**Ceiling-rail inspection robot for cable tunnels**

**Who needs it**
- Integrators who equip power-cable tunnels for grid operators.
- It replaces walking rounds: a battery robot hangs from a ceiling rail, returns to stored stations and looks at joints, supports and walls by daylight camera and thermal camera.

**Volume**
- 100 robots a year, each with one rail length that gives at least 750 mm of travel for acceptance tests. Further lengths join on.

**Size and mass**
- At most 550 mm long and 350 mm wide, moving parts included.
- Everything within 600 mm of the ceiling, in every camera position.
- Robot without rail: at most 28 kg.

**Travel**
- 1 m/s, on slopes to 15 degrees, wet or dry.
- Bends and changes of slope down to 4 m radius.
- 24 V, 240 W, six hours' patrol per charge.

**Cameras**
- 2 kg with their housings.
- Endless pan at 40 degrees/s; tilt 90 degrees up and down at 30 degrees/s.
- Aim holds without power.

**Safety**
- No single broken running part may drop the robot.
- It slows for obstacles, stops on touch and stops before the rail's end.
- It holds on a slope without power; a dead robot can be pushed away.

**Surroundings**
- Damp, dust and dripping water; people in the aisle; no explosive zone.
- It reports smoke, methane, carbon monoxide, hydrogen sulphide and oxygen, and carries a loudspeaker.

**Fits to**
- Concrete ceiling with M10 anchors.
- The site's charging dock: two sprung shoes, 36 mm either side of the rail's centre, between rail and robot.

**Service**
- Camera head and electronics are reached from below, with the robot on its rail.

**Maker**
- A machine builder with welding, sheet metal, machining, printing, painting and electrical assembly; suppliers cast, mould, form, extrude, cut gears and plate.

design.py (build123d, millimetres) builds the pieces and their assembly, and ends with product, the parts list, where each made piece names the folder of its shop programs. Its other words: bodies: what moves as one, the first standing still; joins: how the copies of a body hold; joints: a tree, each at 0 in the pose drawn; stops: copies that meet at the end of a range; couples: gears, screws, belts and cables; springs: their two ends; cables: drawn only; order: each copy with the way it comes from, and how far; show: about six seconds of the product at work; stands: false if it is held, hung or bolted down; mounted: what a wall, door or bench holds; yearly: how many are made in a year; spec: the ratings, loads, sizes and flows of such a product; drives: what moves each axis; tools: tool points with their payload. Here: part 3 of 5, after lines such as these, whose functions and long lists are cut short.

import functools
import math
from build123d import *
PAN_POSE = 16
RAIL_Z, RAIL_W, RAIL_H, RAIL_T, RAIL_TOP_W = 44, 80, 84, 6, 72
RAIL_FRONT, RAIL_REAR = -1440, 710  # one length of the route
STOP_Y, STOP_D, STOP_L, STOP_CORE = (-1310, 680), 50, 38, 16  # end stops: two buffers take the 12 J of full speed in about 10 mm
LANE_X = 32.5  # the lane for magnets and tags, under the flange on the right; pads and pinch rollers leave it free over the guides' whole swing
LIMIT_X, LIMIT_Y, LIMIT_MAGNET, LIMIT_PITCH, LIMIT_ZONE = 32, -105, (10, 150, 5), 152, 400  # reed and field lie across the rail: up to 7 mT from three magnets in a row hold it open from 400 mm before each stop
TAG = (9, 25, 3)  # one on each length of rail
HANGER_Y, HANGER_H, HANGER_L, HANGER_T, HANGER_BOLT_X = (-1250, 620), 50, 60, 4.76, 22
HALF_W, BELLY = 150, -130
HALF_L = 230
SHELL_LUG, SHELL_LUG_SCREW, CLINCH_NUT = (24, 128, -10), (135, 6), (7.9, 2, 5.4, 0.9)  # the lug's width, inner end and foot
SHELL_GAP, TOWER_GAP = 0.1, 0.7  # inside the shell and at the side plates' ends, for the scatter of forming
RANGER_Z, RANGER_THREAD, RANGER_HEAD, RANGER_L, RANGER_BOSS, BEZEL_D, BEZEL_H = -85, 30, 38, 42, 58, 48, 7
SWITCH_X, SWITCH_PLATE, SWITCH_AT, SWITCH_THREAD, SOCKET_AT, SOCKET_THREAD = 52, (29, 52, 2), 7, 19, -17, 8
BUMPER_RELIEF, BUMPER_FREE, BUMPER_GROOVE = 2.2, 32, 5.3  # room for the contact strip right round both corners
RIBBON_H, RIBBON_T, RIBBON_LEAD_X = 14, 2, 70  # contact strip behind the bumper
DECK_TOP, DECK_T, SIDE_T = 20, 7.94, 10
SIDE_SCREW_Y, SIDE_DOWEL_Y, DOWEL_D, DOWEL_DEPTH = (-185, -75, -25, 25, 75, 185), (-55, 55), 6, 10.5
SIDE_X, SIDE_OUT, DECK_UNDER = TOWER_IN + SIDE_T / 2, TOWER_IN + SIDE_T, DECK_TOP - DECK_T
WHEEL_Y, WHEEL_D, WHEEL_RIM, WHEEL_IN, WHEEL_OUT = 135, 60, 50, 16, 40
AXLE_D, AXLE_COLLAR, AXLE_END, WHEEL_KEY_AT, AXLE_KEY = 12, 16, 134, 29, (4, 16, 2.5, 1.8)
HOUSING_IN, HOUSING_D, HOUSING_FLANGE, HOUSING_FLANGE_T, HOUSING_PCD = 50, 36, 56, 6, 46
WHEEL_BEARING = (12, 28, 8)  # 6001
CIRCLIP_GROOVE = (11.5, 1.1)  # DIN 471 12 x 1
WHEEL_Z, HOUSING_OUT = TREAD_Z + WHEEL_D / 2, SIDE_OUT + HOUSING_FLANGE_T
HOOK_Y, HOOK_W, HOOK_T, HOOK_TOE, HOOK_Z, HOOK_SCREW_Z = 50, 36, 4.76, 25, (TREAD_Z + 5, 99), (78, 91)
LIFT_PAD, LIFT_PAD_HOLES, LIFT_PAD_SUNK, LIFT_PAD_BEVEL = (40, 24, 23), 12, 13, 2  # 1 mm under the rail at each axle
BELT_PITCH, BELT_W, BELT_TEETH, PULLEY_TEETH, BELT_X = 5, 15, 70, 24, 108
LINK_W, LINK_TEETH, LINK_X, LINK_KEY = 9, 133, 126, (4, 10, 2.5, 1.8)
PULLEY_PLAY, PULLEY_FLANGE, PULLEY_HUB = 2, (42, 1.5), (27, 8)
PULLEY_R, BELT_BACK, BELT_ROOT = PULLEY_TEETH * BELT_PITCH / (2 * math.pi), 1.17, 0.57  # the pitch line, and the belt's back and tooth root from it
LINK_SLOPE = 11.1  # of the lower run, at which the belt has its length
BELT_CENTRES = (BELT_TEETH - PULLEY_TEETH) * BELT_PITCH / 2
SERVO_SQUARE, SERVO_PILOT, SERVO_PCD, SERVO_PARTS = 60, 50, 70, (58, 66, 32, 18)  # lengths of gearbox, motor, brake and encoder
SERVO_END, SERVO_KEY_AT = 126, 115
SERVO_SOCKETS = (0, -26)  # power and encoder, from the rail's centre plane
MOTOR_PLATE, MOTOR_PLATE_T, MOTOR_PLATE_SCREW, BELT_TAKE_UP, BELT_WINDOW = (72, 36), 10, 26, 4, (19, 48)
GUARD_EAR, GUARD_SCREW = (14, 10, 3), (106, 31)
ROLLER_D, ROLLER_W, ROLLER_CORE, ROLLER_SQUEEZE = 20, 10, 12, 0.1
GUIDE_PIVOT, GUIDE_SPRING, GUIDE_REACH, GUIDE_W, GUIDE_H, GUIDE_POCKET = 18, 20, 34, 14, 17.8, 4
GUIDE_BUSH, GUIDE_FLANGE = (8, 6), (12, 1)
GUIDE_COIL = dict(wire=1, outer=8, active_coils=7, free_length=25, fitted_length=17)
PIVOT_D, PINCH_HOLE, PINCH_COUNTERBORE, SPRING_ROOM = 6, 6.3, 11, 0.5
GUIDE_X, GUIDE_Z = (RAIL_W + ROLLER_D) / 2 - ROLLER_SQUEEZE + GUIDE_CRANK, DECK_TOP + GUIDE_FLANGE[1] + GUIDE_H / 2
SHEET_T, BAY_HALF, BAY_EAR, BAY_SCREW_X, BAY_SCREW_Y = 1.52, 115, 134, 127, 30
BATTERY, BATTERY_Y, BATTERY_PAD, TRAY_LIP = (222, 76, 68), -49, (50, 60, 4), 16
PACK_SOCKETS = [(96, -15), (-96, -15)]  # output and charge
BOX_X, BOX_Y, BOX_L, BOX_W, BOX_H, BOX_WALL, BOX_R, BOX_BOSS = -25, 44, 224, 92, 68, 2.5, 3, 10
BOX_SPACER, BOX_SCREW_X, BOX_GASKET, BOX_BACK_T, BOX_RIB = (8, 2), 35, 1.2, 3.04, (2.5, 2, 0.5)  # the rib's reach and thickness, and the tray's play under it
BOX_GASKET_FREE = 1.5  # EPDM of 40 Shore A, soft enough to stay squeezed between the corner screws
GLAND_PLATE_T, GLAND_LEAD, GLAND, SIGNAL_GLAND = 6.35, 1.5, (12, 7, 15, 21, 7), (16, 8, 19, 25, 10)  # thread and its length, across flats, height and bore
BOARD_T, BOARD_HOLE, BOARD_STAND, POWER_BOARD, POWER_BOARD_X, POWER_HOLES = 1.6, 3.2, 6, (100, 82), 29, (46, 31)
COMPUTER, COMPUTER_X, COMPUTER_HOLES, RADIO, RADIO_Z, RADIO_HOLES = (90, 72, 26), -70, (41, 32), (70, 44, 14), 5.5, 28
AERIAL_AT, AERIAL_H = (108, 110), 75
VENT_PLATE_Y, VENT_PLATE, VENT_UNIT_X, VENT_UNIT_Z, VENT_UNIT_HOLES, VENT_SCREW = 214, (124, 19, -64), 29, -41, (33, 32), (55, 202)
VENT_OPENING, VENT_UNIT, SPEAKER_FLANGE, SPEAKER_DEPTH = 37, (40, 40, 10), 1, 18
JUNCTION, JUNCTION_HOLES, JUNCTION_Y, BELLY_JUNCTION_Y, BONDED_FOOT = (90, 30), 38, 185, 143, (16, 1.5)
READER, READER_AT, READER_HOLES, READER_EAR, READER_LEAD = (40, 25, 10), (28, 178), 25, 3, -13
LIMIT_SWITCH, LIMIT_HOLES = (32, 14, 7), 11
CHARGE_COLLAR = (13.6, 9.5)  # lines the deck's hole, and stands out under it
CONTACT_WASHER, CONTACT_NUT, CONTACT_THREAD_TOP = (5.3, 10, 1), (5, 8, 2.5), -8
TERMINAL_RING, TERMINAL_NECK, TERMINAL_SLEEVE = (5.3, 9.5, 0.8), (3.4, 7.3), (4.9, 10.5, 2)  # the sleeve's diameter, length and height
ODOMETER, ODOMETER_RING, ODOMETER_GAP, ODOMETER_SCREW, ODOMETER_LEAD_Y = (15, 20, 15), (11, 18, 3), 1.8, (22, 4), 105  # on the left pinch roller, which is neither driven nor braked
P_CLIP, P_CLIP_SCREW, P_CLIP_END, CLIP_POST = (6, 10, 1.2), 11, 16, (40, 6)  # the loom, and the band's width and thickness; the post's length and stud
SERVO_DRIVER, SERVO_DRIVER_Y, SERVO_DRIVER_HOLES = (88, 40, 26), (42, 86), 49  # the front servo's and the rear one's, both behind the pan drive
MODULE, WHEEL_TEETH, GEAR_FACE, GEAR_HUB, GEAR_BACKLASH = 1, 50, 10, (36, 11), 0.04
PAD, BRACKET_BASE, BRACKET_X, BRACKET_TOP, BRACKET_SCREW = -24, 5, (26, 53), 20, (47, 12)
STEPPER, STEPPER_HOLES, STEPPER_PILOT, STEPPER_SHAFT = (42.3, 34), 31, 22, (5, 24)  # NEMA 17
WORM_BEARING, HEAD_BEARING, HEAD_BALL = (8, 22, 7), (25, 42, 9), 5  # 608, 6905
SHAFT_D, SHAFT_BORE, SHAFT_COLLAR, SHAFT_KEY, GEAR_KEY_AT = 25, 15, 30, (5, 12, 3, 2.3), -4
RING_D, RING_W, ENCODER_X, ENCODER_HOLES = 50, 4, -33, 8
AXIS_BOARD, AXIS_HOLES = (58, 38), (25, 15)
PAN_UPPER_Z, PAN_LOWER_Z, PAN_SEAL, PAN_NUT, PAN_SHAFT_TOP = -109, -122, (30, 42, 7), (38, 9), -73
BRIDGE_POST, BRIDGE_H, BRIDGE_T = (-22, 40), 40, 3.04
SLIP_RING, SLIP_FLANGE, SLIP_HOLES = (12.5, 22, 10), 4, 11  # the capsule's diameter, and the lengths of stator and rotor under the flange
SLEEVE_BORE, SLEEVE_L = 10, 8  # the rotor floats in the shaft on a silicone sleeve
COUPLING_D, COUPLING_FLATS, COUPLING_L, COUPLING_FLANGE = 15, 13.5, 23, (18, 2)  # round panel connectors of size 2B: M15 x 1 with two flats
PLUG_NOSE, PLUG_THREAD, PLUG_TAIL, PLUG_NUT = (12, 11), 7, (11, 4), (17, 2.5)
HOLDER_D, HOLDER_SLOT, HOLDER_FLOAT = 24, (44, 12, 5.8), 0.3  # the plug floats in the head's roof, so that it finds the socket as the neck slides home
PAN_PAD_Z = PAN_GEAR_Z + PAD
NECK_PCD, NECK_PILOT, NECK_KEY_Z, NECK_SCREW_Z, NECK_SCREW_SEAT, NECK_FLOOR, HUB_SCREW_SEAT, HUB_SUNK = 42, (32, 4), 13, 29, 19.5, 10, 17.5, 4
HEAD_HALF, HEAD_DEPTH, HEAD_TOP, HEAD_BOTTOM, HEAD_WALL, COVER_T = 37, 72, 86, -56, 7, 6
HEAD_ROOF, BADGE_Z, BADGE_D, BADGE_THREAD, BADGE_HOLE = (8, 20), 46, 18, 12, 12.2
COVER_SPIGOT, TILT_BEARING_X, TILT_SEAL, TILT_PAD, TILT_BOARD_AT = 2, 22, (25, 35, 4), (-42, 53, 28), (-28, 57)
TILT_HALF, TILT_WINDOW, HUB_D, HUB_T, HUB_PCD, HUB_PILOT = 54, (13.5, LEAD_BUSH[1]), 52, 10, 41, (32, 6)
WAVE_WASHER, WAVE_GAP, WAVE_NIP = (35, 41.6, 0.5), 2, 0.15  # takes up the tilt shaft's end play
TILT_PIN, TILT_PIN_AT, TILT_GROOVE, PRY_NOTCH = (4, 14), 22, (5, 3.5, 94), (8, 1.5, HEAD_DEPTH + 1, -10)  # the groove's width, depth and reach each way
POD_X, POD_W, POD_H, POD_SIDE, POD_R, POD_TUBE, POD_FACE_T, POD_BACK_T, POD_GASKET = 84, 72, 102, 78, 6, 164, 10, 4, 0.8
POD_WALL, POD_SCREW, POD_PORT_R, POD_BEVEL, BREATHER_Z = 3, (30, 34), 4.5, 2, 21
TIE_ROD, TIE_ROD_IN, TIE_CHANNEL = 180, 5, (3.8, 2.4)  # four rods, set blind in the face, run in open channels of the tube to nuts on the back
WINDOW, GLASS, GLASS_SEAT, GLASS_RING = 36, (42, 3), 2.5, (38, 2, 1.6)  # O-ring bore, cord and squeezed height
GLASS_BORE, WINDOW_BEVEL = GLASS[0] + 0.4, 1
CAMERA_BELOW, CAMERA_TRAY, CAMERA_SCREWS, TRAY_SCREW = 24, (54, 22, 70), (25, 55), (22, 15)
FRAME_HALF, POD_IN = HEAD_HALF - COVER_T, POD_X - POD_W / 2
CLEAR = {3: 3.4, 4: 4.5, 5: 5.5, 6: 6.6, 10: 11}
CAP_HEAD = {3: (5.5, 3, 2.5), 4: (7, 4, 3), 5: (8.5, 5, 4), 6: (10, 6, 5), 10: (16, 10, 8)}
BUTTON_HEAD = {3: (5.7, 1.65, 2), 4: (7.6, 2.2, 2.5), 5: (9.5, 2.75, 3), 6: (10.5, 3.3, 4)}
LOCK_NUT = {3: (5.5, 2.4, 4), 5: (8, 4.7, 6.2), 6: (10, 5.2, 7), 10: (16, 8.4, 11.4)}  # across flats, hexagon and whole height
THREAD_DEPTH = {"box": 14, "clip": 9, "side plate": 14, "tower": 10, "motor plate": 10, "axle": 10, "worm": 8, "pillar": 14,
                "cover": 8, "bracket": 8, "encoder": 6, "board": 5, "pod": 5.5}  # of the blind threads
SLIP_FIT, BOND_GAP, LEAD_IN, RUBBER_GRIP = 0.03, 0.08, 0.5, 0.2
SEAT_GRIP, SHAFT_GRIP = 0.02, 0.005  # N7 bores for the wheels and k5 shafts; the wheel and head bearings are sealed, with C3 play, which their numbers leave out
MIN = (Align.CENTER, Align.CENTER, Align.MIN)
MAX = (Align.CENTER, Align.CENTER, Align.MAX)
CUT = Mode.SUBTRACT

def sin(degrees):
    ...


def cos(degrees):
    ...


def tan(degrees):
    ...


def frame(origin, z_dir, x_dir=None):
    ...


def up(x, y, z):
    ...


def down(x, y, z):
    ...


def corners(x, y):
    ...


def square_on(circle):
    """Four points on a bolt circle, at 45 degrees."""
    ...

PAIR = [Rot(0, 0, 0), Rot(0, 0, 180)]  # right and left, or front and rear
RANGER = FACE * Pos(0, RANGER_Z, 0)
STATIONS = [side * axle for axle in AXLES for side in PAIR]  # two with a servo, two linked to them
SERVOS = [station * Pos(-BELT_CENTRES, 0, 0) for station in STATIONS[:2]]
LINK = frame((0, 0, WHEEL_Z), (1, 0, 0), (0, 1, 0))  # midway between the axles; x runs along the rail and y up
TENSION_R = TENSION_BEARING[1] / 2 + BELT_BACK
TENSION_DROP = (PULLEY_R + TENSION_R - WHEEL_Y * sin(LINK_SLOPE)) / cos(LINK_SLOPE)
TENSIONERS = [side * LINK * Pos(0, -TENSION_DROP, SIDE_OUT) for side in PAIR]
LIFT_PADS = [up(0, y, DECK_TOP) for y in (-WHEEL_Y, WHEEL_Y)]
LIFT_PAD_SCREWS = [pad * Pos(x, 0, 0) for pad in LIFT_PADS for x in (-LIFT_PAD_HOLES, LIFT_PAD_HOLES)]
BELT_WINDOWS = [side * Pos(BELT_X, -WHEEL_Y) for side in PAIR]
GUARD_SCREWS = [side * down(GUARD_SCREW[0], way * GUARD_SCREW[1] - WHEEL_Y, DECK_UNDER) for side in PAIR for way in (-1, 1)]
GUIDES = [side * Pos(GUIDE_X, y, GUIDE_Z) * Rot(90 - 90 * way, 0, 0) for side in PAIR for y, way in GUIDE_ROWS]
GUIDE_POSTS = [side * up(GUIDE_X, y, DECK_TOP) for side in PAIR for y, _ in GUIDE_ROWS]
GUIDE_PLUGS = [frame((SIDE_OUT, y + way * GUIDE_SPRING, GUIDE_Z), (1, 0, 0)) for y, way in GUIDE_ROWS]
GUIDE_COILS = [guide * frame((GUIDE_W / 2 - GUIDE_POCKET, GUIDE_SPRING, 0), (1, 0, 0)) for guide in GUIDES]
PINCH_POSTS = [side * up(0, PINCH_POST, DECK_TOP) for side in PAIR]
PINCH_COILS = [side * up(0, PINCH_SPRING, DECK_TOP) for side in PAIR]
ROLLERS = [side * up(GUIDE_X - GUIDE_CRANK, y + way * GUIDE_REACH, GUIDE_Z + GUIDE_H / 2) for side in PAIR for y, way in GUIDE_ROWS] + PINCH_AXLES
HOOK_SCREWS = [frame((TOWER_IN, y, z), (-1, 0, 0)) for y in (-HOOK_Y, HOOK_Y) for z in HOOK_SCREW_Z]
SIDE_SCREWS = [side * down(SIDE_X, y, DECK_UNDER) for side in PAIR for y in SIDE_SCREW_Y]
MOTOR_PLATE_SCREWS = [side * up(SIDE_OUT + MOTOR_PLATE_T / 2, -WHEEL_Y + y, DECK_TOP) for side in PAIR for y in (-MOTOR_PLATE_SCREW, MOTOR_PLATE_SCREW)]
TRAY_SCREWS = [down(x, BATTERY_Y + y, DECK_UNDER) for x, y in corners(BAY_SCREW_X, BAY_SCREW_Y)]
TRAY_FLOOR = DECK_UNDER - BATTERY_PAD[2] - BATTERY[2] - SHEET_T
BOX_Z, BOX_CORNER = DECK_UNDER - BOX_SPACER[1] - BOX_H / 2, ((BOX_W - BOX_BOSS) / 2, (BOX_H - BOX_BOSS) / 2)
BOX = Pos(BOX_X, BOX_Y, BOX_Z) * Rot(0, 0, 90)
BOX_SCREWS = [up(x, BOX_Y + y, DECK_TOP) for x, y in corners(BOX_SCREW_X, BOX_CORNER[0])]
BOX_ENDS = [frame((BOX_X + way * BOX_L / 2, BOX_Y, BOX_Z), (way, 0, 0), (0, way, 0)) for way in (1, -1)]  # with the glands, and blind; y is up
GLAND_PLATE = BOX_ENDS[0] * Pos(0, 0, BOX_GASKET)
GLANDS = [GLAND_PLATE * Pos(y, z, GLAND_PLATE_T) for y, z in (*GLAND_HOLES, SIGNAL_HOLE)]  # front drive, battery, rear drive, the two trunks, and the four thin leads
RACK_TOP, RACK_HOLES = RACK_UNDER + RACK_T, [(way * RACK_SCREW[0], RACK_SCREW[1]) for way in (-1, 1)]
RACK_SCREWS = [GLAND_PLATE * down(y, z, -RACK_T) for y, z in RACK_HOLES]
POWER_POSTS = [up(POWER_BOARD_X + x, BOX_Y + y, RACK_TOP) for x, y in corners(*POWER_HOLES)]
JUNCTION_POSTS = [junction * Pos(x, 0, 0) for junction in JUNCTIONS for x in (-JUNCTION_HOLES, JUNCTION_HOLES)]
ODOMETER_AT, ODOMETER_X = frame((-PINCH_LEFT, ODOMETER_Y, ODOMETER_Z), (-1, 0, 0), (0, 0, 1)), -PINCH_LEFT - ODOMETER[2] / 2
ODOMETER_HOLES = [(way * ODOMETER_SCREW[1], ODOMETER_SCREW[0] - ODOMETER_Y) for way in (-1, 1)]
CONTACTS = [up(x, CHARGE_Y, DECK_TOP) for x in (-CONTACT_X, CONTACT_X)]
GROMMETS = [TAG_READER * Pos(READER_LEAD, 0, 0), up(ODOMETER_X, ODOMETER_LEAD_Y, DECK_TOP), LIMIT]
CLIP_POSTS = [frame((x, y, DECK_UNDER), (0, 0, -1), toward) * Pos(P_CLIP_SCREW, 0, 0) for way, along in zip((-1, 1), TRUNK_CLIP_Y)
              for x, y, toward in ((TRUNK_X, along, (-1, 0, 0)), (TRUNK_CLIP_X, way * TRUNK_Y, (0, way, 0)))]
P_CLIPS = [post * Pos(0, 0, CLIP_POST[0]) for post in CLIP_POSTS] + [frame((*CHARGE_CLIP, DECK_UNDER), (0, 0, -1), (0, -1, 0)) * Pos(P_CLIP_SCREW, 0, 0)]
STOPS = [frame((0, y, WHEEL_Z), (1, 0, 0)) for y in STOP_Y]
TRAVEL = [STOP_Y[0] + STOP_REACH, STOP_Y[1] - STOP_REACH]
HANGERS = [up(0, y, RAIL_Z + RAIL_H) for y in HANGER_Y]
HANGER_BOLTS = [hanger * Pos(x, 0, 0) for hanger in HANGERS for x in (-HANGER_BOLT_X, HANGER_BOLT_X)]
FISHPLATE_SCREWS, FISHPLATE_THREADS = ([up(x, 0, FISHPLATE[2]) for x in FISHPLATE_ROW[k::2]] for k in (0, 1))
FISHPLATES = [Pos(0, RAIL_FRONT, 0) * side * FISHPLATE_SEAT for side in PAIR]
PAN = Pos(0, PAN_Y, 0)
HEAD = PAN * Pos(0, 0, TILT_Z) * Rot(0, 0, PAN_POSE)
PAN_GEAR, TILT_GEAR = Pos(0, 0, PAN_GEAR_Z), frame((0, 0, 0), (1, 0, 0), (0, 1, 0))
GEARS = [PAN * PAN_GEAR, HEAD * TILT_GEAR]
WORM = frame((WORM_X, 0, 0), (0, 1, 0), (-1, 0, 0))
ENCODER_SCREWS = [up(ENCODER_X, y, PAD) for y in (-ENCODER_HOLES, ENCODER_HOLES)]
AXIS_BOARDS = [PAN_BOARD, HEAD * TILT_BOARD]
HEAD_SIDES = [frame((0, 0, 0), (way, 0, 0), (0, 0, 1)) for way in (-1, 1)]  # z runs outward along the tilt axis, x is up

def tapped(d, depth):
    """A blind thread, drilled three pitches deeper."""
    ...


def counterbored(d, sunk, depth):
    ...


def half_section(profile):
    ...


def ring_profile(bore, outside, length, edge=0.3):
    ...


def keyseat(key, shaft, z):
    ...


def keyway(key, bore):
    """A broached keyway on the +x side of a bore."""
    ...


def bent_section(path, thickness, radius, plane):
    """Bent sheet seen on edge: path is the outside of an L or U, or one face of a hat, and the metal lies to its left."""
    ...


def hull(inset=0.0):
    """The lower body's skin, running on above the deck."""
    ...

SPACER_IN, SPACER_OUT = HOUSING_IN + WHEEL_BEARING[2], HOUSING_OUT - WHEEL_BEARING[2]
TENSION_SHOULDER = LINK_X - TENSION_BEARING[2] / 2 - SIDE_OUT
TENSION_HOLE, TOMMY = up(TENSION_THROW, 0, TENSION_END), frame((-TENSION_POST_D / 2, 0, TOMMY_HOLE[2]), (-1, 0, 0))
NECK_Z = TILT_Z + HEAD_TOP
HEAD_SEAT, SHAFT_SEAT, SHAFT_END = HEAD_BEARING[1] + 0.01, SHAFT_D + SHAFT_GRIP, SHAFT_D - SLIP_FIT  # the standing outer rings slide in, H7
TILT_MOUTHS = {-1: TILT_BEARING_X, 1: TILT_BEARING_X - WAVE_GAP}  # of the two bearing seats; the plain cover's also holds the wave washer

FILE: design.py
# ---- Tilt shaft and pods
TILT_SHAFT = [
    (SHAFT_BORE, -TILT_HALF, 1), (SHAFT_END, -TILT_HALF, 1), (SHAFT_END, -HEAD_HALF - 1), (SHAFT_SEAT, -HEAD_HALF), (SHAFT_SEAT, GEAR_FACE / 2),
    (SHAFT_COLLAR, GEAR_FACE / 2, 0.3), (SHAFT_COLLAR, TILT_MOUTHS[1], 0.3),
    (SHAFT_SEAT, TILT_MOUTHS[1]), (SHAFT_SEAT, HEAD_HALF), (SHAFT_END, HEAD_HALF + 1), (SHAFT_END, TILT_HALF, 1), (SHAFT_BORE, TILT_HALF, 1)]
TILT_SPACER = ring_profile(SHAFT_D + 0.1, SHAFT_COLLAR, TILT_BEARING_X - GEAR_HUB[1])
HUB = [
    (SHAFT_D, POD_IN - HUB_T, LEAD_IN), (HUB_D, POD_IN - HUB_T, LEAD_IN), (HUB_D, POD_IN, LEAD_IN), (HUB_PILOT[0] - SLIP_FIT, POD_IN),
    (HUB_PILOT[0] - SLIP_FIT, POD_IN + HUB_PILOT[1] - 1, LEAD_IN), (SHAFT_D, POD_IN + HUB_PILOT[1] - 1, LEAD_IN)]
HUB_KEY_AT, HUB_SCREW_AT = POD_IN - 3, POD_IN - HUB_T / 2
HUBS = [TILT_GEAR, TILT_GEAR * Rot(180, 0, 0)]  # right and left; their keys face the rear
HUB_SCREW = frame((0, 0, HUB_SCREW_AT), (-1, 0, 0))
HUB_PIN = down(0, TILT_PIN_AT, POD_IN - HUB_T)
POD_HUB = frame((POD_W / 2, 0, 0), (1, 0, 0), (0, 1, 0))
BREATHER = frame((-POD_W / 2, 0, BREATHER_Z), (-1, 0, 0))
GLASS_Z = POD_FACE_T - GLASS_SEAT - GLASS_RING[2] - GLASS[1]
WINDOW_RING = ring_profile(WINDOW, GLASS[0], GLASS_Z)


def make_tilt_shaft():
    with BuildPart() as shaft:
        revolve(half_section(TILT_SHAFT))
        for z in (-HUB_KEY_AT, GEAR_KEY_AT, HUB_KEY_AT):
            keyseat(SHAFT_KEY, SHAFT_D, z)
        for z, d in ((-HUB_SCREW_AT, 4), TILT_WINDOW, (HUB_SCREW_AT, 4)):  # two threads, and the window for the camera leads
            with Locations(frame((0, 0, z), (1, 0, 0))):
                Cylinder(d / 2, SHAFT_COLLAR, align=MAX, mode=CUT)
    return shaft.part


def make_tilt_spacer():
    with BuildPart() as spacer:
        revolve(half_section(TILT_SPACER))
    return spacer.part


def make_pod_hub():
    with BuildPart() as hub:
        revolve(half_section(HUB))
        keyway(SHAFT_KEY, SHAFT_D)
        with Locations(*[down(x, y, POD_IN - HUB_T) for x, y in square_on(HUB_PCD)]):
            counterbored(4, HUB_SUNK, HUB_T)
        with Locations(HUB_SCREW * Pos(0, 0, HUB_D / 2)):
            counterbored(4, HUB_D / 2 - HUB_SCREW_SEAT, HUB_D / 2 - 10)
        with Locations(HUB_PIN):
            Hole((TILT_PIN[0] - SEAT_GRIP) / 2)
    return hub.part


def pod_outline(inset=0.0):
    """Flat sides, arched top and bottom."""
    x, side, top = POD_W / 2, POD_SIDE / 2, POD_H / 2
    with BuildSketch() as outline:
        with BuildLine():
            for way in (1, -1):
                Line((way * x, -way * side), (way * x, way * side))
                ThreePointArc((way * x, way * side), (0, way * top), (-way * x, way * side))
        make_face()
        fillet(outline.vertices(), POD_R)
        if inset:
            offset(amount=-inset)
    return outline.sketch


def pod_room(thick_wall):
    """The inside of the pod, with a boss for a tie rod in each corner and a thicker wall for the hub."""
    with BuildSketch() as room:
        add(pod_outline(POD_WALL))
        with Locations((POD_W / 2 - thick_wall, 0)):
            Rectangle(POD_W, POD_H, align=(Align.MIN, Align.CENTER), mode=CUT)
        for x, y in corners(*POD_SCREW):
            with Locations((x + math.copysign(POD_H / 2 - POD_PORT_R, x), y + math.copysign(POD_H / 2 - POD_PORT_R, y))):
                RectangleRounded(POD_H, POD_H, POD_PORT_R, mode=CUT)
    return room.sketch


def pod_section():
    with BuildSketch() as section:
        add(pod_outline())
        add(pod_room(HUB_PILOT[1]), mode=CUT)
        for (x, y), turn in zip(corners(*POD_SCREW), (20, -20, 160, -160)):
            with Locations(Pos(x, y) * Rot(0, 0, turn)):
                Circle(TIE_CHANNEL[0] / 2, mode=CUT)
                Rectangle(2 * POD_PORT_R, TIE_CHANNEL[1], align=(Align.MIN, Align.CENTER), mode=CUT)
    return section.sketch


def make_pod_tube():
    with BuildPart() as tube:
        with BuildSketch(Plane.XZ):
            add(pod_section())
        extrude(amount=POD_TUBE / 2, both=True)
        with Locations(POD_HUB):
            CounterSinkHole(HUB_PILOT[0] / 2, HUB_PILOT[0] / 2 + LEAD_IN, HUB_PILOT[1] + 1, 90)
            with Locations(*square_on(HUB_PCD)):
                Hole(2, HUB_PILOT[1] + 1)
        with Locations(BREATHER):
            Hole(2.5, POD_WALL + 1)
    return tube.part


def make_pod_gasket():
    with BuildPart() as gasket:
        with BuildSketch():
            add(pod_outline())
            add(pod_room(POD_WALL - 1), mode=CUT)
            with Locations(*corners(*POD_SCREW)):
                Circle(CLEAR[3] / 2, mode=CUT)
        extrude(amount=POD_GASKET + 0.2)  # squeezed by a fifth, with 0.5 N m on each nut
    return gasket.part


def make_pod_face():
    with BuildPart() as face:
        extrude(pod_outline(), amount=POD_FACE_T)
        chamfer(face.edges().group_by(Axis.Z)[-1], POD_BEVEL)
        with Locations((0, 0, POD_FACE_T)):
            CounterSinkHole(WINDOW / 2, WINDOW / 2 + WINDOW_BEVEL, POD_FACE_T, 90)
        with Locations(down(0, 0, 0)):
            Hole(GLASS_BORE / 2, POD_FACE_T - GLASS_SEAT)
            with Locations(*corners(*TRAY_SCREW), *corners(*POD_SCREW)):
                tapped(3, THREAD_DEPTH["pod"])
    return face.part


def make_pod_back():
    with BuildPart() as back:
        extrude(pod_outline(), amount=POD_BACK_T)
        chamfer(back.edges().group_by(Axis.Z)[-1], POD_BEVEL / 2)
        with Locations(*corners(*POD_SCREW)):
            Hole(CLEAR[3] / 2)
    return back.part


def make_window_ring():
    with BuildPart() as ring:
        revolve(half_section(WINDOW_RING))
    return ring.part

def make_camera_tray():
    """Screwed behind the pod's face, where it also holds the window ring; z points out of the window, y up."""
    width, top, length = CAMERA_TRAY
    floor = -CAMERA_BELOW - SHEET_T
    with BuildPart() as tray:
        extrude(bent_section([(top, 0), (floor, 0), (floor, -length)], SHEET_T, 2, Plane.YZ), amount=width / 2, both=True)
        with Locations((0, floor, -length / 2 - 6)), GridLocations(width, 0, 2, 1):  # narrowed to pass the hub's screws
            Box(8, 4 * SHEET_T, length, mode=CUT)
        Hole(WINDOW / 2 - 1, SHEET_T)
        with Locations(*corners(*TRAY_SCREW)):
            Hole(CLEAR[3] / 2, SHEET_T)
        with Locations(*[frame((0, floor, -z), (0, -1, 0)) for z in CAMERA_SCREWS]):
            Hole(CLEAR[3] / 2, SHEET_T)
    return tray.part


# ---- Standard parts
def socket_key(across, top, depth):
    with BuildSketch(Plane.XY.offset(top)) as hexagon:
        RegularPolygon(across / 2, 6, major_radius=False)
    extrude(hexagon.sketch, amount=-depth, mode=CUT)


def make_cap_screw(d, length):
    head, high, key = CAP_HEAD[d]
    with BuildPart() as screw:
        revolve(half_section([(0, -length), (d, -length, 0.1 * d), (d, 0), (head, 0), (head, high, 0.1 * d), (0, high)]))
        socket_key(key, high, high * 0.55)
    return screw.part


def make_button_screw(d, length):
    head, high, key = BUTTON_HEAD[d]
    with BuildPart() as screw:
        revolve(half_section([(0, -length), (d, -length, 0.1 * d), (d, 0), (head, 0), (head, 0.15 * high), (0.85 * head, 0.55 * high), (0.5 * head, high), (0, high)]))
        socket_key(key, high, high * 0.6)
    return screw.part


def make_countersunk_screw(d, length):
    with BuildPart() as screw:
        revolve(half_section([(0, -length), (d, -length, 0.1 * d), (d, -0.62 * d), (2.24 * d, 0), (0, 0)]))
        socket_key(BUTTON_HEAD[d][2], 0, 0.4 * d)
    return screw.part


def make_set_screw(d, length):
    with BuildPart() as screw:
        revolve(half_section([(0, -length), (d, -length, 0.08 * d), (d, 0), (0, 0)]))
        socket_key(d / 2, 0, 0.4 * length)
    return screw.part


def make_tie_rod():
    with BuildPart() as rod:
        revolve(half_section([(0, -TIE_ROD_IN), (3, -TIE_ROD_IN, 0.3), (3, TIE_ROD - TIE_ROD_IN, 0.3), (0, TIE_ROD - TIE_ROD_IN)]))
    return rod.part


def make_tapping_screw():
    with BuildPart() as screw:
        revolve(half_section([(0, -9.5), (2.9, -9.5, 0.8), (2.9, 0), (5.6, 0), (5.6, 2.4, 1), (0, 2.4)]))
        with Locations((0, 0, 2.4)), PolarLocations(0, 2, angular_range=180):
            Box(3, 0.7, 2.4, mode=CUT)
    return screw.part


def make_shoulder_screw(length):
    with BuildPart() as screw:
        revolve(half_section([(0, -9.5), (5, -9.5, 0.5), (5, -2.4), (3.86, -2.4), (3.86, 0), (6 - SLIP_FIT, 0), (6 - SLIP_FIT, length), (10, length), (10, length + 4.5, 0.4), (0, length + 4.5)]))
        socket_key(3, length + 4.5, 2.4)
    return screw.part


def make_nut(d, across, high):
    with BuildPart() as nut:
        with BuildSketch():
            RegularPolygon(across / 2, 6, major_radius=False)
            Circle(d / 2, mode=CUT)
        extrude(amount=high)
    return nut.part


def make_lock_nut(d):
    across, hexagon, high = LOCK_NUT[d]
    with BuildPart() as nut:
        add(make_nut(d, across, hexagon))
        revolve(half_section([(d, hexagon), (0.94 * across, hexagon), (0.94 * across, high, 0.07 * across), (d, high)]))
    return nut.part


def make_slotted_nut(d, outside, high):
    with BuildPart() as nut:
        revolve(half_section([(d, 0), (outside, 0, 0.5), (outside, high, 1.5), (d, high)]))
        with PolarLocations(outside / 2, 4):
            Box(4, 5, 3 * high, mode=CUT)
    return nut.part


def make_ring(bore, outside, length, edge=0.1):
    """Washers, sleeves, seals and bearing rings."""
    with BuildPart() as ring:
        revolve(half_section(ring_profile(bore, outside, length, edge)))
    return ring.part


def make_inner_ring(bearing):
    bore, outside, width = bearing
    return make_ring(bore, bore + 0.32 * (outside - bore), width, 0.3)


def make_outer_ring(bearing):
    """With the balls and shields, which stand back from the faces."""
    bore, outside, width = bearing
    gap, rim = bore + 0.32 * (outside - bore) + 0.5, outside - 0.3 * (outside - bore)
    with BuildPart() as ring:
        revolve(half_section([(gap, 0.3), (rim, 0.3), (rim, 0), (outside, 0, 0.3), (outside, width, 0.3), (rim, width), (rim, width - 0.3), (gap, width - 0.3)]))
    return ring.part


def ball_row(play):
    """The head bearing's balls as one ring, which runs in the inner ring's groove"""
    bore, outside, width = HEAD_BEARING
    with BuildSketch(Plane.XZ) as row, Locations(((bore + outside) / 4, width / 2)):
        Circle(HEAD_BALL / 2 + play)
    return row.sketch


def make_head_inner_ring():
    with BuildPart() as ring:
        add(make_inner_ring(HEAD_BEARING))
        revolve(ball_row(SLIP_FIT), mode=CUT)
    return ring.part


def make_head_outer_ring():
    with BuildPart() as ring:
        add(make_outer_ring(HEAD_BEARING))
        revolve(ball_row(0))
    return ring.part


def make_lip_seal(seal):
    bore, outside, width = seal[0], seal[1] + RUBBER_GRIP, seal[2]
    with BuildPart() as ring:
        revolve(half_section([(bore + 1, 0), (outside, 0, 0.3), (outside, width, 0.3), (outside - 2.5, width), (outside - 2.5, 1.5), (bore + 3, 1.5), (bore + 3, width - 0.5), (bore, width - 1), (bore, width - 1.5)]))
    return ring.part


def make_guide_bush():
    """z = 0 is the face of the arm."""
    (outside, length), (flange, thick) = GUIDE_BUSH, GUIDE_FLANGE
    with BuildPart() as bush:
        with Locations((0, 0, thick - length)):
            Cylinder(outside / 2, length, align=MIN)
        chamfer(bush.edges().filter_by(GeomType.CIRCLE).sort_by(Axis.Z)[0], LEAD_IN, LEAD_IN * tan(30), reference=bush.faces().filter_by(GeomType.CYLINDER)[0])
        Cylinder(flange / 2, thick, align=MIN)
        Cylinder(PIVOT_D / 2, 3 * length, mode=CUT)
        chamfer(bush.edges().filter_by(GeomType.CIRCLE).group_by(Axis.Z)[-1].sort_by(SortBy.RADIUS)[0], 0.3 * thick)
        fillet(bush.edges().filter_by(GeomType.CIRCLE).group_by(Axis.Z)[-1].sort_by(SortBy.RADIUS)[-1], 0.2 * thick)
    return bush.part


def make_wave_washer():
    """Three waves."""
    bore, outside, thick = WAVE_WASHER
    wave = (WAVE_GAP + 2 * WAVE_NIP - thick) / 2
    rims = [Edge.make_spline([(d / 2 * cos(a), d / 2 * sin(a), wave + wave * cos(3 * a)) for a in range(0, 360, 10)], periodic=True) for d in (bore, outside)]
    with BuildPart() as washer:
        extrude(Face.make_surface_from_curves(*rims), amount=thick, dir=(0, 0, 1))
    return washer.part


def make_clinch_nut():
    body, high, shank, deep = CLINCH_NUT
    with BuildPart() as nut:
        revolve(half_section([(4, -deep), (shank, -deep), (shank, 0), (body, 0), (body, high), (4, high)]))
    return nut.part


def make_pin(d, length):
    with BuildPart() as pin:
        revolve(half_section([(0, 0), (d, 0, 0.6), (d, length, 0.6), (0, length)]))
    return pin.part


def make_key(key, shaft):
    with BuildPart() as bar:
        with BuildSketch(Plane.YZ.offset(shaft / 2 - key[2])):
            SlotOverall(key[1], key[0], rotation=90)
        extrude(amount=key[0])
    return bar.part


def make_circlip():
    with BuildPart() as clip:
        with BuildSketch():
            with Locations((0, 0.3)):
                Circle(7.25)
            with Locations((-3.3, -6.9), (3.3, -6.9)):
                Circle(1.9)
                Circle(0.85, mode=CUT)
            Circle(CIRCLIP_GROOVE[0] / 2, mode=CUT)
            Rectangle(3.3, 10, align=(Align.CENTER, Align.MAX), mode=CUT)
        extrude(amount=1)
    return clip.part


def make_standoff(length, stud, d=3, across=5.5):
    with BuildPart() as post:
        with BuildSketch():
            RegularPolygon(across / 2, 6, major_radius=False)
        extrude(amount=length)
        Cylinder(d / 2, stud, align=MAX)
        with Locations((0, 0, length)):
            Hole(d / 2, min(length - 1, 7))
    return post.part


def make_p_clip():
    """Screwed shut; the screw is on the z axis, and the loom runs along y."""
    loom, width, band = P_CLIP
    with BuildPart() as clip:
        with BuildSketch(Plane.XZ):
            with Locations((-P_CLIP_SCREW, 0)):
                Rectangle(P_CLIP_END, 2 * band, align=Align.MIN)
            with Locations((-P_CLIP_SCREW, loom / 2 + band)):
                Circle(loom / 2 + band)
                Circle(loom / 2, mode=CUT)
        extrude(amount=width / 2, both=True)
        fillet(clip.edges().filter_by(Axis.Z).group_by(Axis.X)[-1], 0.4 * width)
        Hole(CLEAR[4] / 2)
    return clip.part


def make_ring_terminal():
    (hole, ring, thick), (neck, reach), (sleeve, length, high) = TERMINAL_RING, TERMINAL_NECK, TERMINAL_SLEEVE
    with BuildPart() as terminal:
        with BuildSketch():
            Circle(ring / 2)
            Rectangle(reach + 1, neck, align=(Align.MIN, Align.CENTER))
            Circle(hole / 2, mode=CUT)
        extrude(amount=thick)
        with Locations(frame((reach + length, 0, high), (1, 0, 0))):
            Cylinder(sleeve / 2, length, align=MAX)
            Cylinder(1.6, length / 2, align=MAX, mode=CUT)
    return terminal.part


def make_bonded_standoff():
    foot, thick = BONDED_FOOT
    with BuildPart() as post:
        revolve(half_section([(0, 0), (foot, 0), (foot, thick), (6, thick), (6, BOARD_STAND), (3, BOARD_STAND), (3, 1), (0, 1)]))
    return post.part


def make_o_ring():
    bore, cord, _ = GLASS_RING
    with BuildPart() as ring:
        with BuildSketch(Plane.XZ):
            with Locations(((bore + cord) / 2, 0)):
                Circle(cord / 2)
        revolve()
    return ring.part


def make_glass():
    with BuildPart() as glass:
        Cylinder(GLASS[0] / 2, GLASS[1], align=MIN)
    return glass.part


def make_gland(d, length, across, high, bore):
    with BuildPart() as gland:
        with BuildSketch():
            RegularPolygon(across / 2, 6, major_radius=False)
        extrude(amount=5)
        with BuildSketch(Plane.XY.offset(7)):  # the cap nut
            RegularPolygon(across / 2, 6, major_radius=False)
        extrude(amount=high - 12)
        revolve(half_section([(0, -length), (d, -length), (d, 7), (across - 1, 7), (across - 1, high, 2), (0, high)]))
        Hole(bore / 2)
    return gland.part


def make_breather():
    with BuildPart() as plug:
        revolve(half_section([(0, -3), (5, -3), (5, 0), (8, 0), (8, 2, 0.6), (0, 2)]))
        socket_key(2.5, 2, 1.5)
    return plug.part


# ---- Bought units, by their outsides and mounting sizes
PULLEY_SCREW_Z = (BELT_W + PULLEY_PLAY) / 2 + PULLEY_FLANGE[1] + PULLEY_HUB[1] / 2
KEY_TOP = AXLE_D / 2 - AXLE_KEY[2] + AXLE_KEY[0]
PULLEY_SCREWS = [(frame((0, 0, PULLEY_SCREW_Z), way), tip) for way, tip in (((1, 0, 0), KEY_TOP), ((0, 1, 0), (AXLE_D - SLIP_FIT) / 2))]  # on the key, and on the shaft
RIM_SCREW = frame((0, 0, 0), (1, 0, 0))  # a pulley without a hub has its set screw among the teeth


def make_pulley(belt, hub=False, flanged=True):
    """HTD 5M; z = 0 is the middle of the belt."""
    tip, half = PULLEY_R - BELT_ROOT, (belt + PULLEY_PLAY) / 2
    with BuildPart() as pulley:
        with BuildSketch():
            Circle(tip)
            with PolarLocations(tip, PULLEY_TEETH, start_angle=180 / PULLEY_TEETH):
                SlotOverall(4.4, 3.4, mode=CUT)
        extrude(amount=half if flanged else half + PULLEY_FLANGE[1], both=True)
        if flanged:
            with Locations((0, 0, half), (0, 0, -half - PULLEY_FLANGE[1])):
                Cylinder(PULLEY_FLANGE[0] / 2, PULLEY_FLANGE[1], align=MIN)
        if hub:
            with Locations((0, 0, half + PULLEY_FLANGE[1])):
                Cylinder(PULLEY_HUB[0] / 2, PULLEY_HUB[1], align=MIN)
        Hole(AXLE_D / 2)
        keyway(AXLE_KEY, AXLE_D)
        with Locations(*[screw for screw, _ in PULLEY_SCREWS] if hub else [RIM_SCREW]):
            Cylinder(2.5, PULLEY_HUB[0], align=MIN, mode=CUT)
    return pulley.part


def make_belt():
    """Round the motor's pulley at the origin and the wheel's on +x."""
    with BuildPart() as belt:
        with BuildSketch():
            with Locations((BELT_CENTRES / 2, 0)):
                SlotCenterToCenter(BELT_CENTRES, 2 * (PULLEY_R + BELT_BACK))
                SlotCenterToCenter(BELT_CENTRES, 2 * (PULLEY_R - BELT_ROOT), mode=CUT)
            teeth = [((k + 0.5) * BELT_PITCH, way * (PULLEY_R - 1.1)) for k in range(round(BELT_CENTRES / BELT_PITCH)) for way in (-1, 1)]
            for k in range(PULLEY_TEETH):
                turn = (k + 0.5) * 360 / PULLEY_TEETH
                teeth.append(((cos(turn) > 0) * BELT_CENTRES + (PULLEY_R - 1.1) * cos(turn), (PULLEY_R - 1.1) * sin(turn)))
            with Locations(*teeth):
                Circle(1.5)
        extrude(amount=BELT_W / 2, both=True)
    return belt.part


def link_run(out):
    """The link belt's path, so far outside its pitch line: along the top, round a pulley, over the tensioner and round the other."""
    r, back, slope = PULLEY_R + out, TENSION_R - out, LINK_SLOPE
    leaves, meets = (WHEEL_Y - r * sin(slope), -r * cos(slope)), (back * sin(slope), back * cos(slope) - TENSION_DROP)
    with BuildLine() as run:
        Line((-WHEEL_Y, r), (WHEEL_Y, r))
        ThreePointArc(meets, (0, back - TENSION_DROP), (-meets[0], meets[1]))
        for way in (1, -1):
            ThreePointArc((way * WHEEL_Y, r), (way * (WHEEL_Y + r), 0), (way * leaves[0], leaves[1]))
            Line((way * leaves[0], leaves[1]), (way * meets[0], meets[1]))
    return run.wire()


def make_link_belt():
    pitch_line = link_run(0)
    first = pitch_line.param_at_point((WHEEL_Y, PULLEY_R, 0))
    on_line = [pitch_line.position_at((first + (k + 0.5) / LINK_TEETH) % 1) for k in range(LINK_TEETH)]
    tooth_line = link_run(-1.1)
    with BuildPart() as belt:
        with BuildSketch():
            add(Face(link_run(BELT_BACK), [link_run(-BELT_ROOT)]))
            with Locations(*[tooth_line.closest_points(spot)[0] for spot in on_line]):
                Circle(1.5)
        extrude(amount=LINK_W / 2, both=True)
    return belt.part


def make_servo():
    """Gearbox, motor, brake and encoder behind a 60 mm flange at z = 0; the two sockets point to -x."""
    gearbox, motor, brake, encoder = SERVO_PARTS
    with BuildPart() as servo:
        with BuildSketch():
            RectangleRounded(SERVO_SQUARE, SERVO_SQUARE, 4)
        extrude(amount=-14)
        Cylinder(SERVO_SQUARE / 2 - 0.5, gearbox + motor + brake, align=MAX)
        with BuildSketch(Plane.XY.offset(-gearbox)):
            RectangleRounded(SERVO_SQUARE, SERVO_SQUARE, 8)
        extrude(amount=-motor)
        Cylinder(24, sum(SERVO_PARTS), align=MAX)
        Cylinder(SERVO_PILOT / 2, 3, align=MIN)
        with Locations(*[frame((-SERVO_SQUARE / 2, 0, z - SIDE_OUT), (-1, 0, 0)) for z in SERVO_SOCKETS]):
            Cylinder(7, 6, align=MIN)
        with Locations((0, 0, 3)):
            Hole(AXLE_D / 2 + 0.1, 20)
        with Locations(*square_on(SERVO_PCD)):
            Hole(2.5, 10)
    return servo.part


def make_servo_output():
    with BuildPart() as shaft:
        revolve(half_section([(0, SIDE_OUT - 16), (AXLE_D - SLIP_FIT, SIDE_OUT - 16), (AXLE_D - SLIP_FIT, SERVO_END, LEAD_IN), (0, SERVO_END)]))
        keyseat(AXLE_KEY, AXLE_D, SERVO_KEY_AT)
    return shaft.part


def make_roller_tyre():
    with BuildPart() as tyre:
        margin = (ROLLER_CORE - ROLLER_W) / 2
        revolve(half_section([(9.4, margin), (ROLLER_D, margin, 0.8), (ROLLER_D, margin + ROLLER_W, 0.8), (9.4, margin + ROLLER_W)]))
    return tyre.part


def make_odometer():
    """Reads the rim of the magnetic ring on the roller; z = 0 is the pinch bar's side."""
    return cased(ODOMETER, ODOMETER_HOLES, CLEAR[3])


def make_stepper():
    """NEMA 17; its socket is at the back, on -x."""
    side, length = STEPPER
    with BuildPart() as motor:
        Box(side, side, length, align=MAX)
        chamfer(motor.edges().filter_by(Axis.Z), 4.5)
        Cylinder(STEPPER_PILOT / 2, 2, align=MIN)
        with Locations((-side / 2, 0, 5 - length)):
            Box(8, 14, 7)
        with Locations((0, 0, 2)):
            Hole(STEPPER_SHAFT[0] / 2 + 0.1, 10)
        with GridLocations(STEPPER_HOLES, STEPPER_HOLES, 2, 2):
            Hole(1.5, 4.5)
    return motor.part


def make_stepper_shaft():
    d, length = STEPPER_SHAFT
    with BuildPart() as shaft:
        revolve(half_section([(0, -7), (d - 0.02, -7), (d - 0.02, length, 0.3), (0, length)]))
        with Locations((0, d / 2 - 0.5, length)):
            Box(d, d, 15, align=(Align.CENTER, Align.MIN, Align.MAX), mode=CUT)
    return shaft.part


def make_encoder_reader():
    with BuildPart() as reader:
        with Locations((-RING_D / 2 - 0.5, 0, PAD)):
            Box(13, 24, -PAD - GEAR_FACE / 2 - 1, align=(Align.MAX, Align.CENTER, Align.MIN))
        with Locations(*ENCODER_SCREWS):
            Cylinder(CLEAR[3] / 2, -PAD, align=MIN, mode=CUT)
    return reader.part


def make_slip_ring():
    """The stator hangs in the shaft from its flange, which lies on z = 0."""
    with BuildPart() as stator:
        with BuildSketch():
            SlotCenterToCenter(2 * SLIP_HOLES, 18)
        extrude(amount=SLIP_FLANGE)
        Cylinder(SLIP_RING[0] / 2, SLIP_RING[1], align=MAX)
        with GridLocations(2 * SLIP_HOLES, 0, 2, 1):
            Hole(CLEAR[3] / 2)
    return stator.part


def make_slip_ring_rotor():
    with BuildPart() as rotor:
        top, end = -SLIP_RING[1] - 0.2, -SLIP_RING[1] - SLIP_RING[2]
        revolve(half_section([(0, end), (SLEEVE_BORE, end, LEAD_IN), (SLEEVE_BORE, top), (0, top)]))
    return rotor.part


def coupling_flats(start, length):
    with Locations((0, 0, start)), GridLocations(0, COUPLING_FLATS + 2, 1, 2):
        Box(COUPLING_D, 2, length, align=MIN, mode=CUT)


def make_neck_coupling():
    """The socket, on the slip ring's leads; z = 0 is the back of its flange, on the shaft's end."""
    flange, thick = COUPLING_FLANGE
    mouth, floor = PLUG_NOSE[0] + 0.1, PLUG_NOSE[1] - thick
    with BuildPart() as coupling:
        revolve(half_section([(0, floor), (mouth, floor), (mouth, -thick, LEAD_IN), (flange, -thick, 0.3), (flange, 0), (COUPLING_D, 0), (COUPLING_D, COUPLING_L, LEAD_IN), (0, COUPLING_L)]))
        coupling_flats(0, COUPLING_L)
    return coupling.part


def make_neck_plug():
    """On the head's leads. It has no latch, and parts from the socket as the head is lowered; z = 0 is the back of its flange."""
    (flange, thick), (nose, reach), end = COUPLING_FLANGE, PLUG_NOSE, -PLUG_THREAD - PLUG_TAIL[1]
    with BuildPart() as plug:
        revolve(half_section([(0, end), (PLUG_TAIL[0], end), (PLUG_TAIL[0], -PLUG_THREAD), (COUPLING_D, -PLUG_THREAD, LEAD_IN), (COUPLING_D, 0), (flange, 0), (flange, thick, 0.3),
                              (nose, thick), (nose, thick + reach, LEAD_IN), (0, thick + reach)]))
        coupling_flats(-PLUG_THREAD, PLUG_THREAD)
    return plug.part


def make_camera():
    """Zoom block; z = 0 is the back of the pod's face."""
    with BuildPart() as camera:
        with Locations((0, 0, -7)):
            Box(44, 2 * CAMERA_BELOW, 76, align=MAX)
            Cylinder(16, 5, align=MIN)
        chamfer(camera.edges().filter_by(Axis.Z).filter_by(GeomType.LINE).filter_by(lambda e: e.length > 70), 3)
        with Locations(*[frame((0, -CAMERA_BELOW, -z), (0, -1, 0)) for z in CAMERA_SCREWS]):
            Hole(1.5, 6)
    return camera.part


def make_thermal_core():
    with BuildPart() as core:
        with Locations((0, 0, -2)):
            Cylinder(16, 30, align=MAX)
        with Locations((0, 0, -32)):
            Box(40, 40, 44, align=MAX)
        with Locations((0, -CAMERA_BELOW, -15)):
            Box(24, 9, 50, align=(Align.CENTER, Align.MIN, Align.MAX))
        with Locations(*[frame((0, -CAMERA_BELOW, -z), (0, -1, 0)) for z in CAMERA_SCREWS]):
            Hole(1.5, 6)
    return core.part


def panel_unit(thread, behind, head, high, crown):
    """A threaded barrel behind a round head, with a raised middle."""
    with BuildPart() as unit:
        revolve(half_section([(0, -behind), (thread, -behind, 0.8), (thread, 0), (head, 0), (head, high, 0.6), (crown, high), (crown, high + 1, 0.5), (0, high + 1)]))
    return unit.part


def make_ranger():
    return panel_unit(RANGER_THREAD, RANGER_L, RANGER_HEAD, BEZEL_H - 3, RANGER_HEAD - 3)


def make_power_switch():
    return panel_unit(SWITCH_THREAD, 30, SWITCH_THREAD + 2, 1.5, 13)


def make_service_socket():
    return panel_unit(SOCKET_THREAD, 16, SOCKET_THREAD + 3, 3, SOCKET_THREAD)


def make_status_lamp():
    return panel_unit(BADGE_THREAD, 14, BADGE_D, 1, 8)


def make_aerial():
    with BuildPart() as aerial:
        revolve(half_section([(0, -14), (6, -14, 0.5), (6, 0), (11, 0), (11, 14), (8, 20), (7, AERIAL_H, 2), (0, AERIAL_H)]))
    return aerial.part


def cased(size, holes, d, ear=0):
    """A plain case standing on z = 0, with screw holes through it or through flat ears."""
    with BuildPart() as case:
        with BuildSketch():
            RectangleRounded(*size[:2], 3)
        extrude(amount=size[2])
        if ear:
            with BuildSketch():
                RectangleRounded(2 * holes[-1][0] + 10, size[1] - 10, 3)
            extrude(amount=ear)
        with Locations(*holes):
            Hole(d / 2)
    return case.part


def make_battery():
    with BuildPart() as pack:
        Box(*BATTERY, align=MIN)
        fillet(pack.edges(), 3)
        with Locations(*PACK_SOCKETS):
            Cylinder(7.5, 7, align=MAX)
    return pack.part


def make_computer():
    return cased(COMPUTER, corners(*COMPUTER_HOLES), CLEAR[3])


def make_radio():
    return cased(RADIO, [(-RADIO_HOLES, 0), (RADIO_HOLES, 0)], 3)


def make_limit_switch():
    return cased(LIMIT_SWITCH, [(-LIMIT_HOLES, 0), (LIMIT_HOLES, 0)], CLEAR[4])


def make_limit_magnet():
    with BuildPart() as bar:
        Box(*LIMIT_MAGNET, align=MAX)
    return bar.part


def make_tag_reader():
    return cased(READER, [(-READER_HOLES, 0), (READER_HOLES, 0)], CLEAR[4], READER_EAR)


def make_rail_tag():
    with BuildPart() as tag:
        with BuildSketch():
            RectangleRounded(*TAG[:2], 2)
        extrude(amount=-TAG[2])
    return tag.part


def make_servo_driver():
    return cased(SERVO_DRIVER, [(-SERVO_DRIVER_HOLES, 0), (SERVO_DRIVER_HOLES, 0)], CLEAR[4], 2)


def vent_unit(pitch, mouth):
    with BuildPart() as unit:
        add(cased(VENT_UNIT, corners(pitch / 2, pitch / 2), 3.5))
        Cylinder(mouth / 2, VENT_UNIT[2] / 2, align=MIN, mode=CUT)
    return unit.part


def make_speaker():
    """Its flange lies on the bracket's front, z = 0; basket, magnet and amplifier pass through the opening."""
    half, basket = VENT_UNIT_HOLES[0] / 2, VENT_OPENING - 0.6
    with BuildPart() as speaker:
        add(cased((*VENT_UNIT[:2], SPEAKER_FLANGE), corners(half, half), 3.2))
        revolve(half_section([(0, -SPEAKER_DEPTH), (30, -SPEAKER_DEPTH, 1), (30, -8), (basket, -2), (basket, 2.3), (0, 2.3)]))
        revolve(half_section([(0, -2), (12, -3), (basket - 3, 2.3), (0, 2.3)]), mode=CUT)
    return speaker.part


def make_gas_module():
    return vent_unit(VENT_UNIT_HOLES[1], 24)


def make_air_module():
    return vent_unit(VENT_UNIT_HOLES[0], 30)


def make_fan():
    with BuildPart() as fan:
        add(vent_unit(VENT_UNIT_HOLES[1], VENT_OPENING))
        Hole(VENT_OPENING / 2)
        Cylinder(10, 10, align=MIN)
        with Locations((0, 0, 5)), PolarLocations(14, 7), Locations(Rot(35, 0, 0)):
            Box(10, 9, 0.8)
    return fan.part


def make_contact_strip():
    """Taped across one end of the shell and round both its corners."""
    with BuildPart() as strip:
        with Locations((0, BUMPER_FREE - 3 - HALF_L, 0)):
            Box(4 * HALF_W, HALF_L, RIBBON_H, align=(Align.CENTER, Align.MAX, Align.CENTER))
        add(hull(-SHELL_GAP - RIBBON_T), mode=Mode.INTERSECT)
        add(hull(-SHELL_GAP), mode=CUT)
    return strip.part


# ---- Where each copy stands on the carriage
def at(frames, *offsets):
    """Each offset in each frame; a number is a shift along z."""
    return [place * (step if isinstance(step, Location) else Pos(0, 0, step)) for place in frames for step in offsets]


def spots(points, z):
    return [Pos(x, y, z) for x, y in points]


def under(z):
    return down(0, 0, z)


HERE = [Location()]
SERVO_SHAFTS = at(SERVOS, Rot(0, 0, 90))  # their set screws face outward and down
PULLEYS, AXLE_PULLEYS, LINK_PULLEYS = at(SERVO_SHAFTS, BELT_X), at(STATIONS[:2], BELT_X), at(STATIONS, LINK_X)
WORMS = at(GEARS, WORM)
PAN_TURN = PAN * Rot(0, 0, PAN_POSE + 90)  # of the shaft, whose keys face the head's back
PAN_WHEEL = PAN_TURN * PAN_GEAR
WORM_WHEELS = [PAN_WHEEL, GEARS[1]]
BRIDGE_Z = PAN_PAD_Z + BRIDGE_H
SLIP_Z = BRIDGE_Z + BRIDGE_T
PAN_WORM_TURN = Rot(0, 0, -(PAN_POSE + 90) * WHEEL_TEETH % 360)  # the worm as it stands for that wheel
WORMS[0] = WORMS[0] * PAN_WORM_TURN
WHEEL_BEARINGS = at(STATIONS, HOUSING_IN, HOUSING_OUT - WHEEL_BEARING[2])
TILT_SIDES = [HEAD * side for side in HEAD_SIDES]
HEAD_BEARINGS = at([PAN], PAN_UPPER_Z, PAN_LOWER_Z) + [side * Pos(0, 0, mouth) for side, mouth in zip(TILT_SIDES, TILT_MOUTHS.values())]
NECK_AT = Pos(0, 0, NECK_Z) * PAN_TURN
PLUG_AT = NECK_AT * Pos(0, 0, SHEET_T - HOLDER_SLOT[2])
COLLAR_ENDS = at(CONTACTS, frame((0, 0, -CHARGE_COLLAR[1]), (0, 0, -1), (0, 1, 0)))
TERMINALS = at(COLLAR_ENDS, CONTACT_WASHER[2] + CONTACT_NUT[2])
HUB_PLACES = [HEAD * hub for hub in HUBS]
RANGERS = at(PAIR, RANGER)
BOARD_POSTS = POWER_POSTS + at(AXIS_BOARDS, *spots(corners(*AXIS_HOLES), 0)) + JUNCTION_POSTS
PLACES = {
    "Rail": HERE,
    "Hanger": HANGERS,
    "Hanger screw": at(HANGER_BOLTS, HANGER_T),
    "Hanger nut": at(HANGER_BOLTS, under(-RAIL_T)),
    "Fishplate": FISHPLATES,
    "Fishplate screw": [plate * screw for plate, screw in zip(FISHPLATES, FISHPLATE_SCREWS[::-1])],
    "Limit magnet": [up(LANE_X, LIMIT_Y + end + way * (LIMIT_ZONE - LIMIT_MAGNET[1] / 2 - k * LIMIT_PITCH), RAIL_Z) for end, way in zip(TRAVEL, (1, -1)) for k in range(3)],
    "Rail tag": [up(LANE_X, (RAIL_FRONT + RAIL_REAR) / 2, RAIL_Z)],  # between the two rows of magnets
    "Stop sleeve": at(STOPS, RAIL_T / 2, under(-RAIL_T / 2)),
    "Stop buffer": at(STOPS, RAIL_T / 2 + 1, under(-RAIL_T / 2 - 1)),
    "Stop washer": at(STOPS, RAIL_T / 2 + STOP_L, under(-RAIL_T / 2 - STOP_L)),
    "Stop screw": at(STOPS, RAIL_T / 2 + STOP_L + 2),
    "Stop nut": at(STOPS, under(-RAIL_T / 2 - STOP_L - 2)),
    "Deck": HERE,
    "Deck grommet": at(GROMMETS, under(-0.5)),
    "Belt kerb": at(BELT_WINDOWS, DECK_TOP),
    "Belt guard": at(PAIR, Pos(0, -WHEEL_Y, 0)),
    "Guard screw": at(GUARD_SCREWS, GUARD_EAR[2]),
    "Cable clip post": CLIP_POSTS,
    "Cable clip": P_CLIPS,
    "Cable clip screw": at(P_CLIPS, 2 * P_CLIP[2]),
    "Lift pad": LIFT_PADS,
    "Lift pad screw": at(LIFT_PAD_SCREWS, LIFT_PAD[2] - LIFT_PAD_SUNK),
    "Side plate": PAIR,
    "Side dowel": at(PAIR, *[up(SIDE_X, y, DECK_TOP - 7) for y in SIDE_DOWEL_Y]),
    "Side screw": SIDE_SCREWS,
    "Hook": at(PAIR, Pos(0, -HOOK_Y, 0), Pos(0, HOOK_Y, 0)),
    "Hook screw": at(at(PAIR, *HOOK_SCREWS), HOOK_T),
    "Bearing housing": STATIONS,
    "Housing screw": at(STATIONS, *spots(square_on(HOUSING_PCD), HOUSING_OUT)),
    "Wheel bearing outer": WHEEL_BEARINGS,
    "Wheel bearing inner": WHEEL_BEARINGS,
    "Axle spacer": at(STATIONS, SPACER_IN),

    "Drive axle": STATIONS[:2],
    "Idler axle": STATIONS[2:],
    "Circlip": at(STATIONS, HOUSING_OUT),
    "Axle key": at(STATIONS, WHEEL_KEY_AT) + AXLE_PULLEYS + at(SERVO_SHAFTS, SERVO_KEY_AT),
    "Wheel hub": at(STATIONS, WHEEL_IN),
    "Tyre": at(STATIONS, WHEEL_IN),
    "Wheel washer": at(STATIONS, under(WHEEL_IN)),
    "Wheel screw": at(STATIONS, under(WHEEL_IN - 1.2)),
    "Motor plate": at(SERVOS, SIDE_OUT),
    "Motor plate screw": MOTOR_PLATE_SCREWS,
    "Travel servo": at(SERVOS, SIDE_OUT),
    "Travel servo output": SERVO_SHAFTS,
    "Servo screw": at(SERVOS, *spots(square_on(SERVO_PCD), SIDE_OUT + MOTOR_PLATE_T)),
    "Pulley": PULLEYS,
    "Axle pulley": AXLE_PULLEYS,
    "Pulley screw": at(PULLEYS, *[screw * Pos(0, 0, tip + 5) for screw, tip in PULLEY_SCREWS]) + at(LINK_PULLEYS + AXLE_PULLEYS, RIM_SCREW * Pos(0, 0, KEY_TOP + 5)),
    "Belt": at(SERVOS, BELT_X),
    "Link key": LINK_PULLEYS,
    "Link pulley": LINK_PULLEYS[:2],
    "Plain link pulley": LINK_PULLEYS[2:],
    "Link belt": at(PAIR, LINK * Pos(0, 0, LINK_X)),
    "Tension post": TENSIONERS,
    "Tension bearing outer": at(TENSIONERS, TENSION_SHOULDER),
    "Tension bearing inner": at(TENSIONERS, TENSION_SHOULDER),
    "Tension washer": at(TENSIONERS, TENSION_HOLE),
    "Tension screw": at(TENSIONERS, TENSION_HOLE * Pos(0, 0, 1.2)),
    "Odometer": [ODOMETER_AT],
    "Odometer rotor": at(ROLLERS[-1:], (ROLLER_CORE + ROLLER_W) / 2),
    "Odometer screw": at([ODOMETER_AT], *spots(ODOMETER_HOLES, ODOMETER[2])),
    "Guide arm": GUIDES,
    "Guide bush": at(GUIDE_POSTS, under(GUIDE_FLANGE[1]), GUIDE_FLANGE[1] + GUIDE_H),
    "Guide pivot": GUIDE_POSTS,
    "Guide spring": GUIDE_COILS,
    "Guide adjuster": at(at(PAIR, *GUIDE_PLUGS), GUIDE_X + GUIDE_W / 2 - GUIDE_POCKET + GUIDE_COIL["fitted_length"] + 8 - SIDE_OUT),
    "Pinch bar": at(HERE, DECK_TOP),
    "Pinch post": PINCH_POSTS,
    "Pinch spring": PINCH_COILS,
    "Roller core": ROLLERS,
    "Roller tyre": ROLLERS,
    "Roller screw": at(ROLLERS, ROLLER_CORE),
    "Battery": [up(0, BATTERY_Y, TRAY_FLOOR + SHEET_T)],
    "Battery pad": [up(x, BATTERY_Y, DECK_UNDER - 1.25 * BATTERY_PAD[2]) for x in (-BATTERY_PAD[0] + 10, BATTERY_PAD[0] - 10)],
    "Battery tray": [Pos(0, BATTERY_Y, 0)],
    "Tray screw": at(TRAY_SCREWS, SHEET_T),
    "Electronics box": [BOX],
    "Box gasket": at(BOX_ENDS, (BOX_GASKET - BOX_GASKET_FREE) / 2),
    "Box back": at(BOX_ENDS[1:], BOX_GASKET),
    "Gland plate": [GLAND_PLATE],
    "Box end screw": [end * Pos(y, z, BOX_GASKET + thick) for end, thick in zip(BOX_ENDS, (GLAND_PLATE_T, BOX_BACK_T)) for y, z in corners(*BOX_CORNER)],
    "Box spacer": at(BOX_SCREWS, under(-DECK_T)),
    "Box screw": BOX_SCREWS,
    "Gland": GLANDS[:-1],
    "Signal gland": GLANDS[-1:],
    "Electronics tray": HERE,
    "Electronics tray screw": RACK_SCREWS,
    "Power board": [up(POWER_BOARD_X, BOX_Y, RACK_TOP + BOARD_STAND)],
    "Board standoff": BOARD_POSTS[:-4],
    "Shell standoff": BOARD_POSTS[-4:],
    "Board screw": at(BOARD_POSTS, BOARD_STAND + BOARD_T),
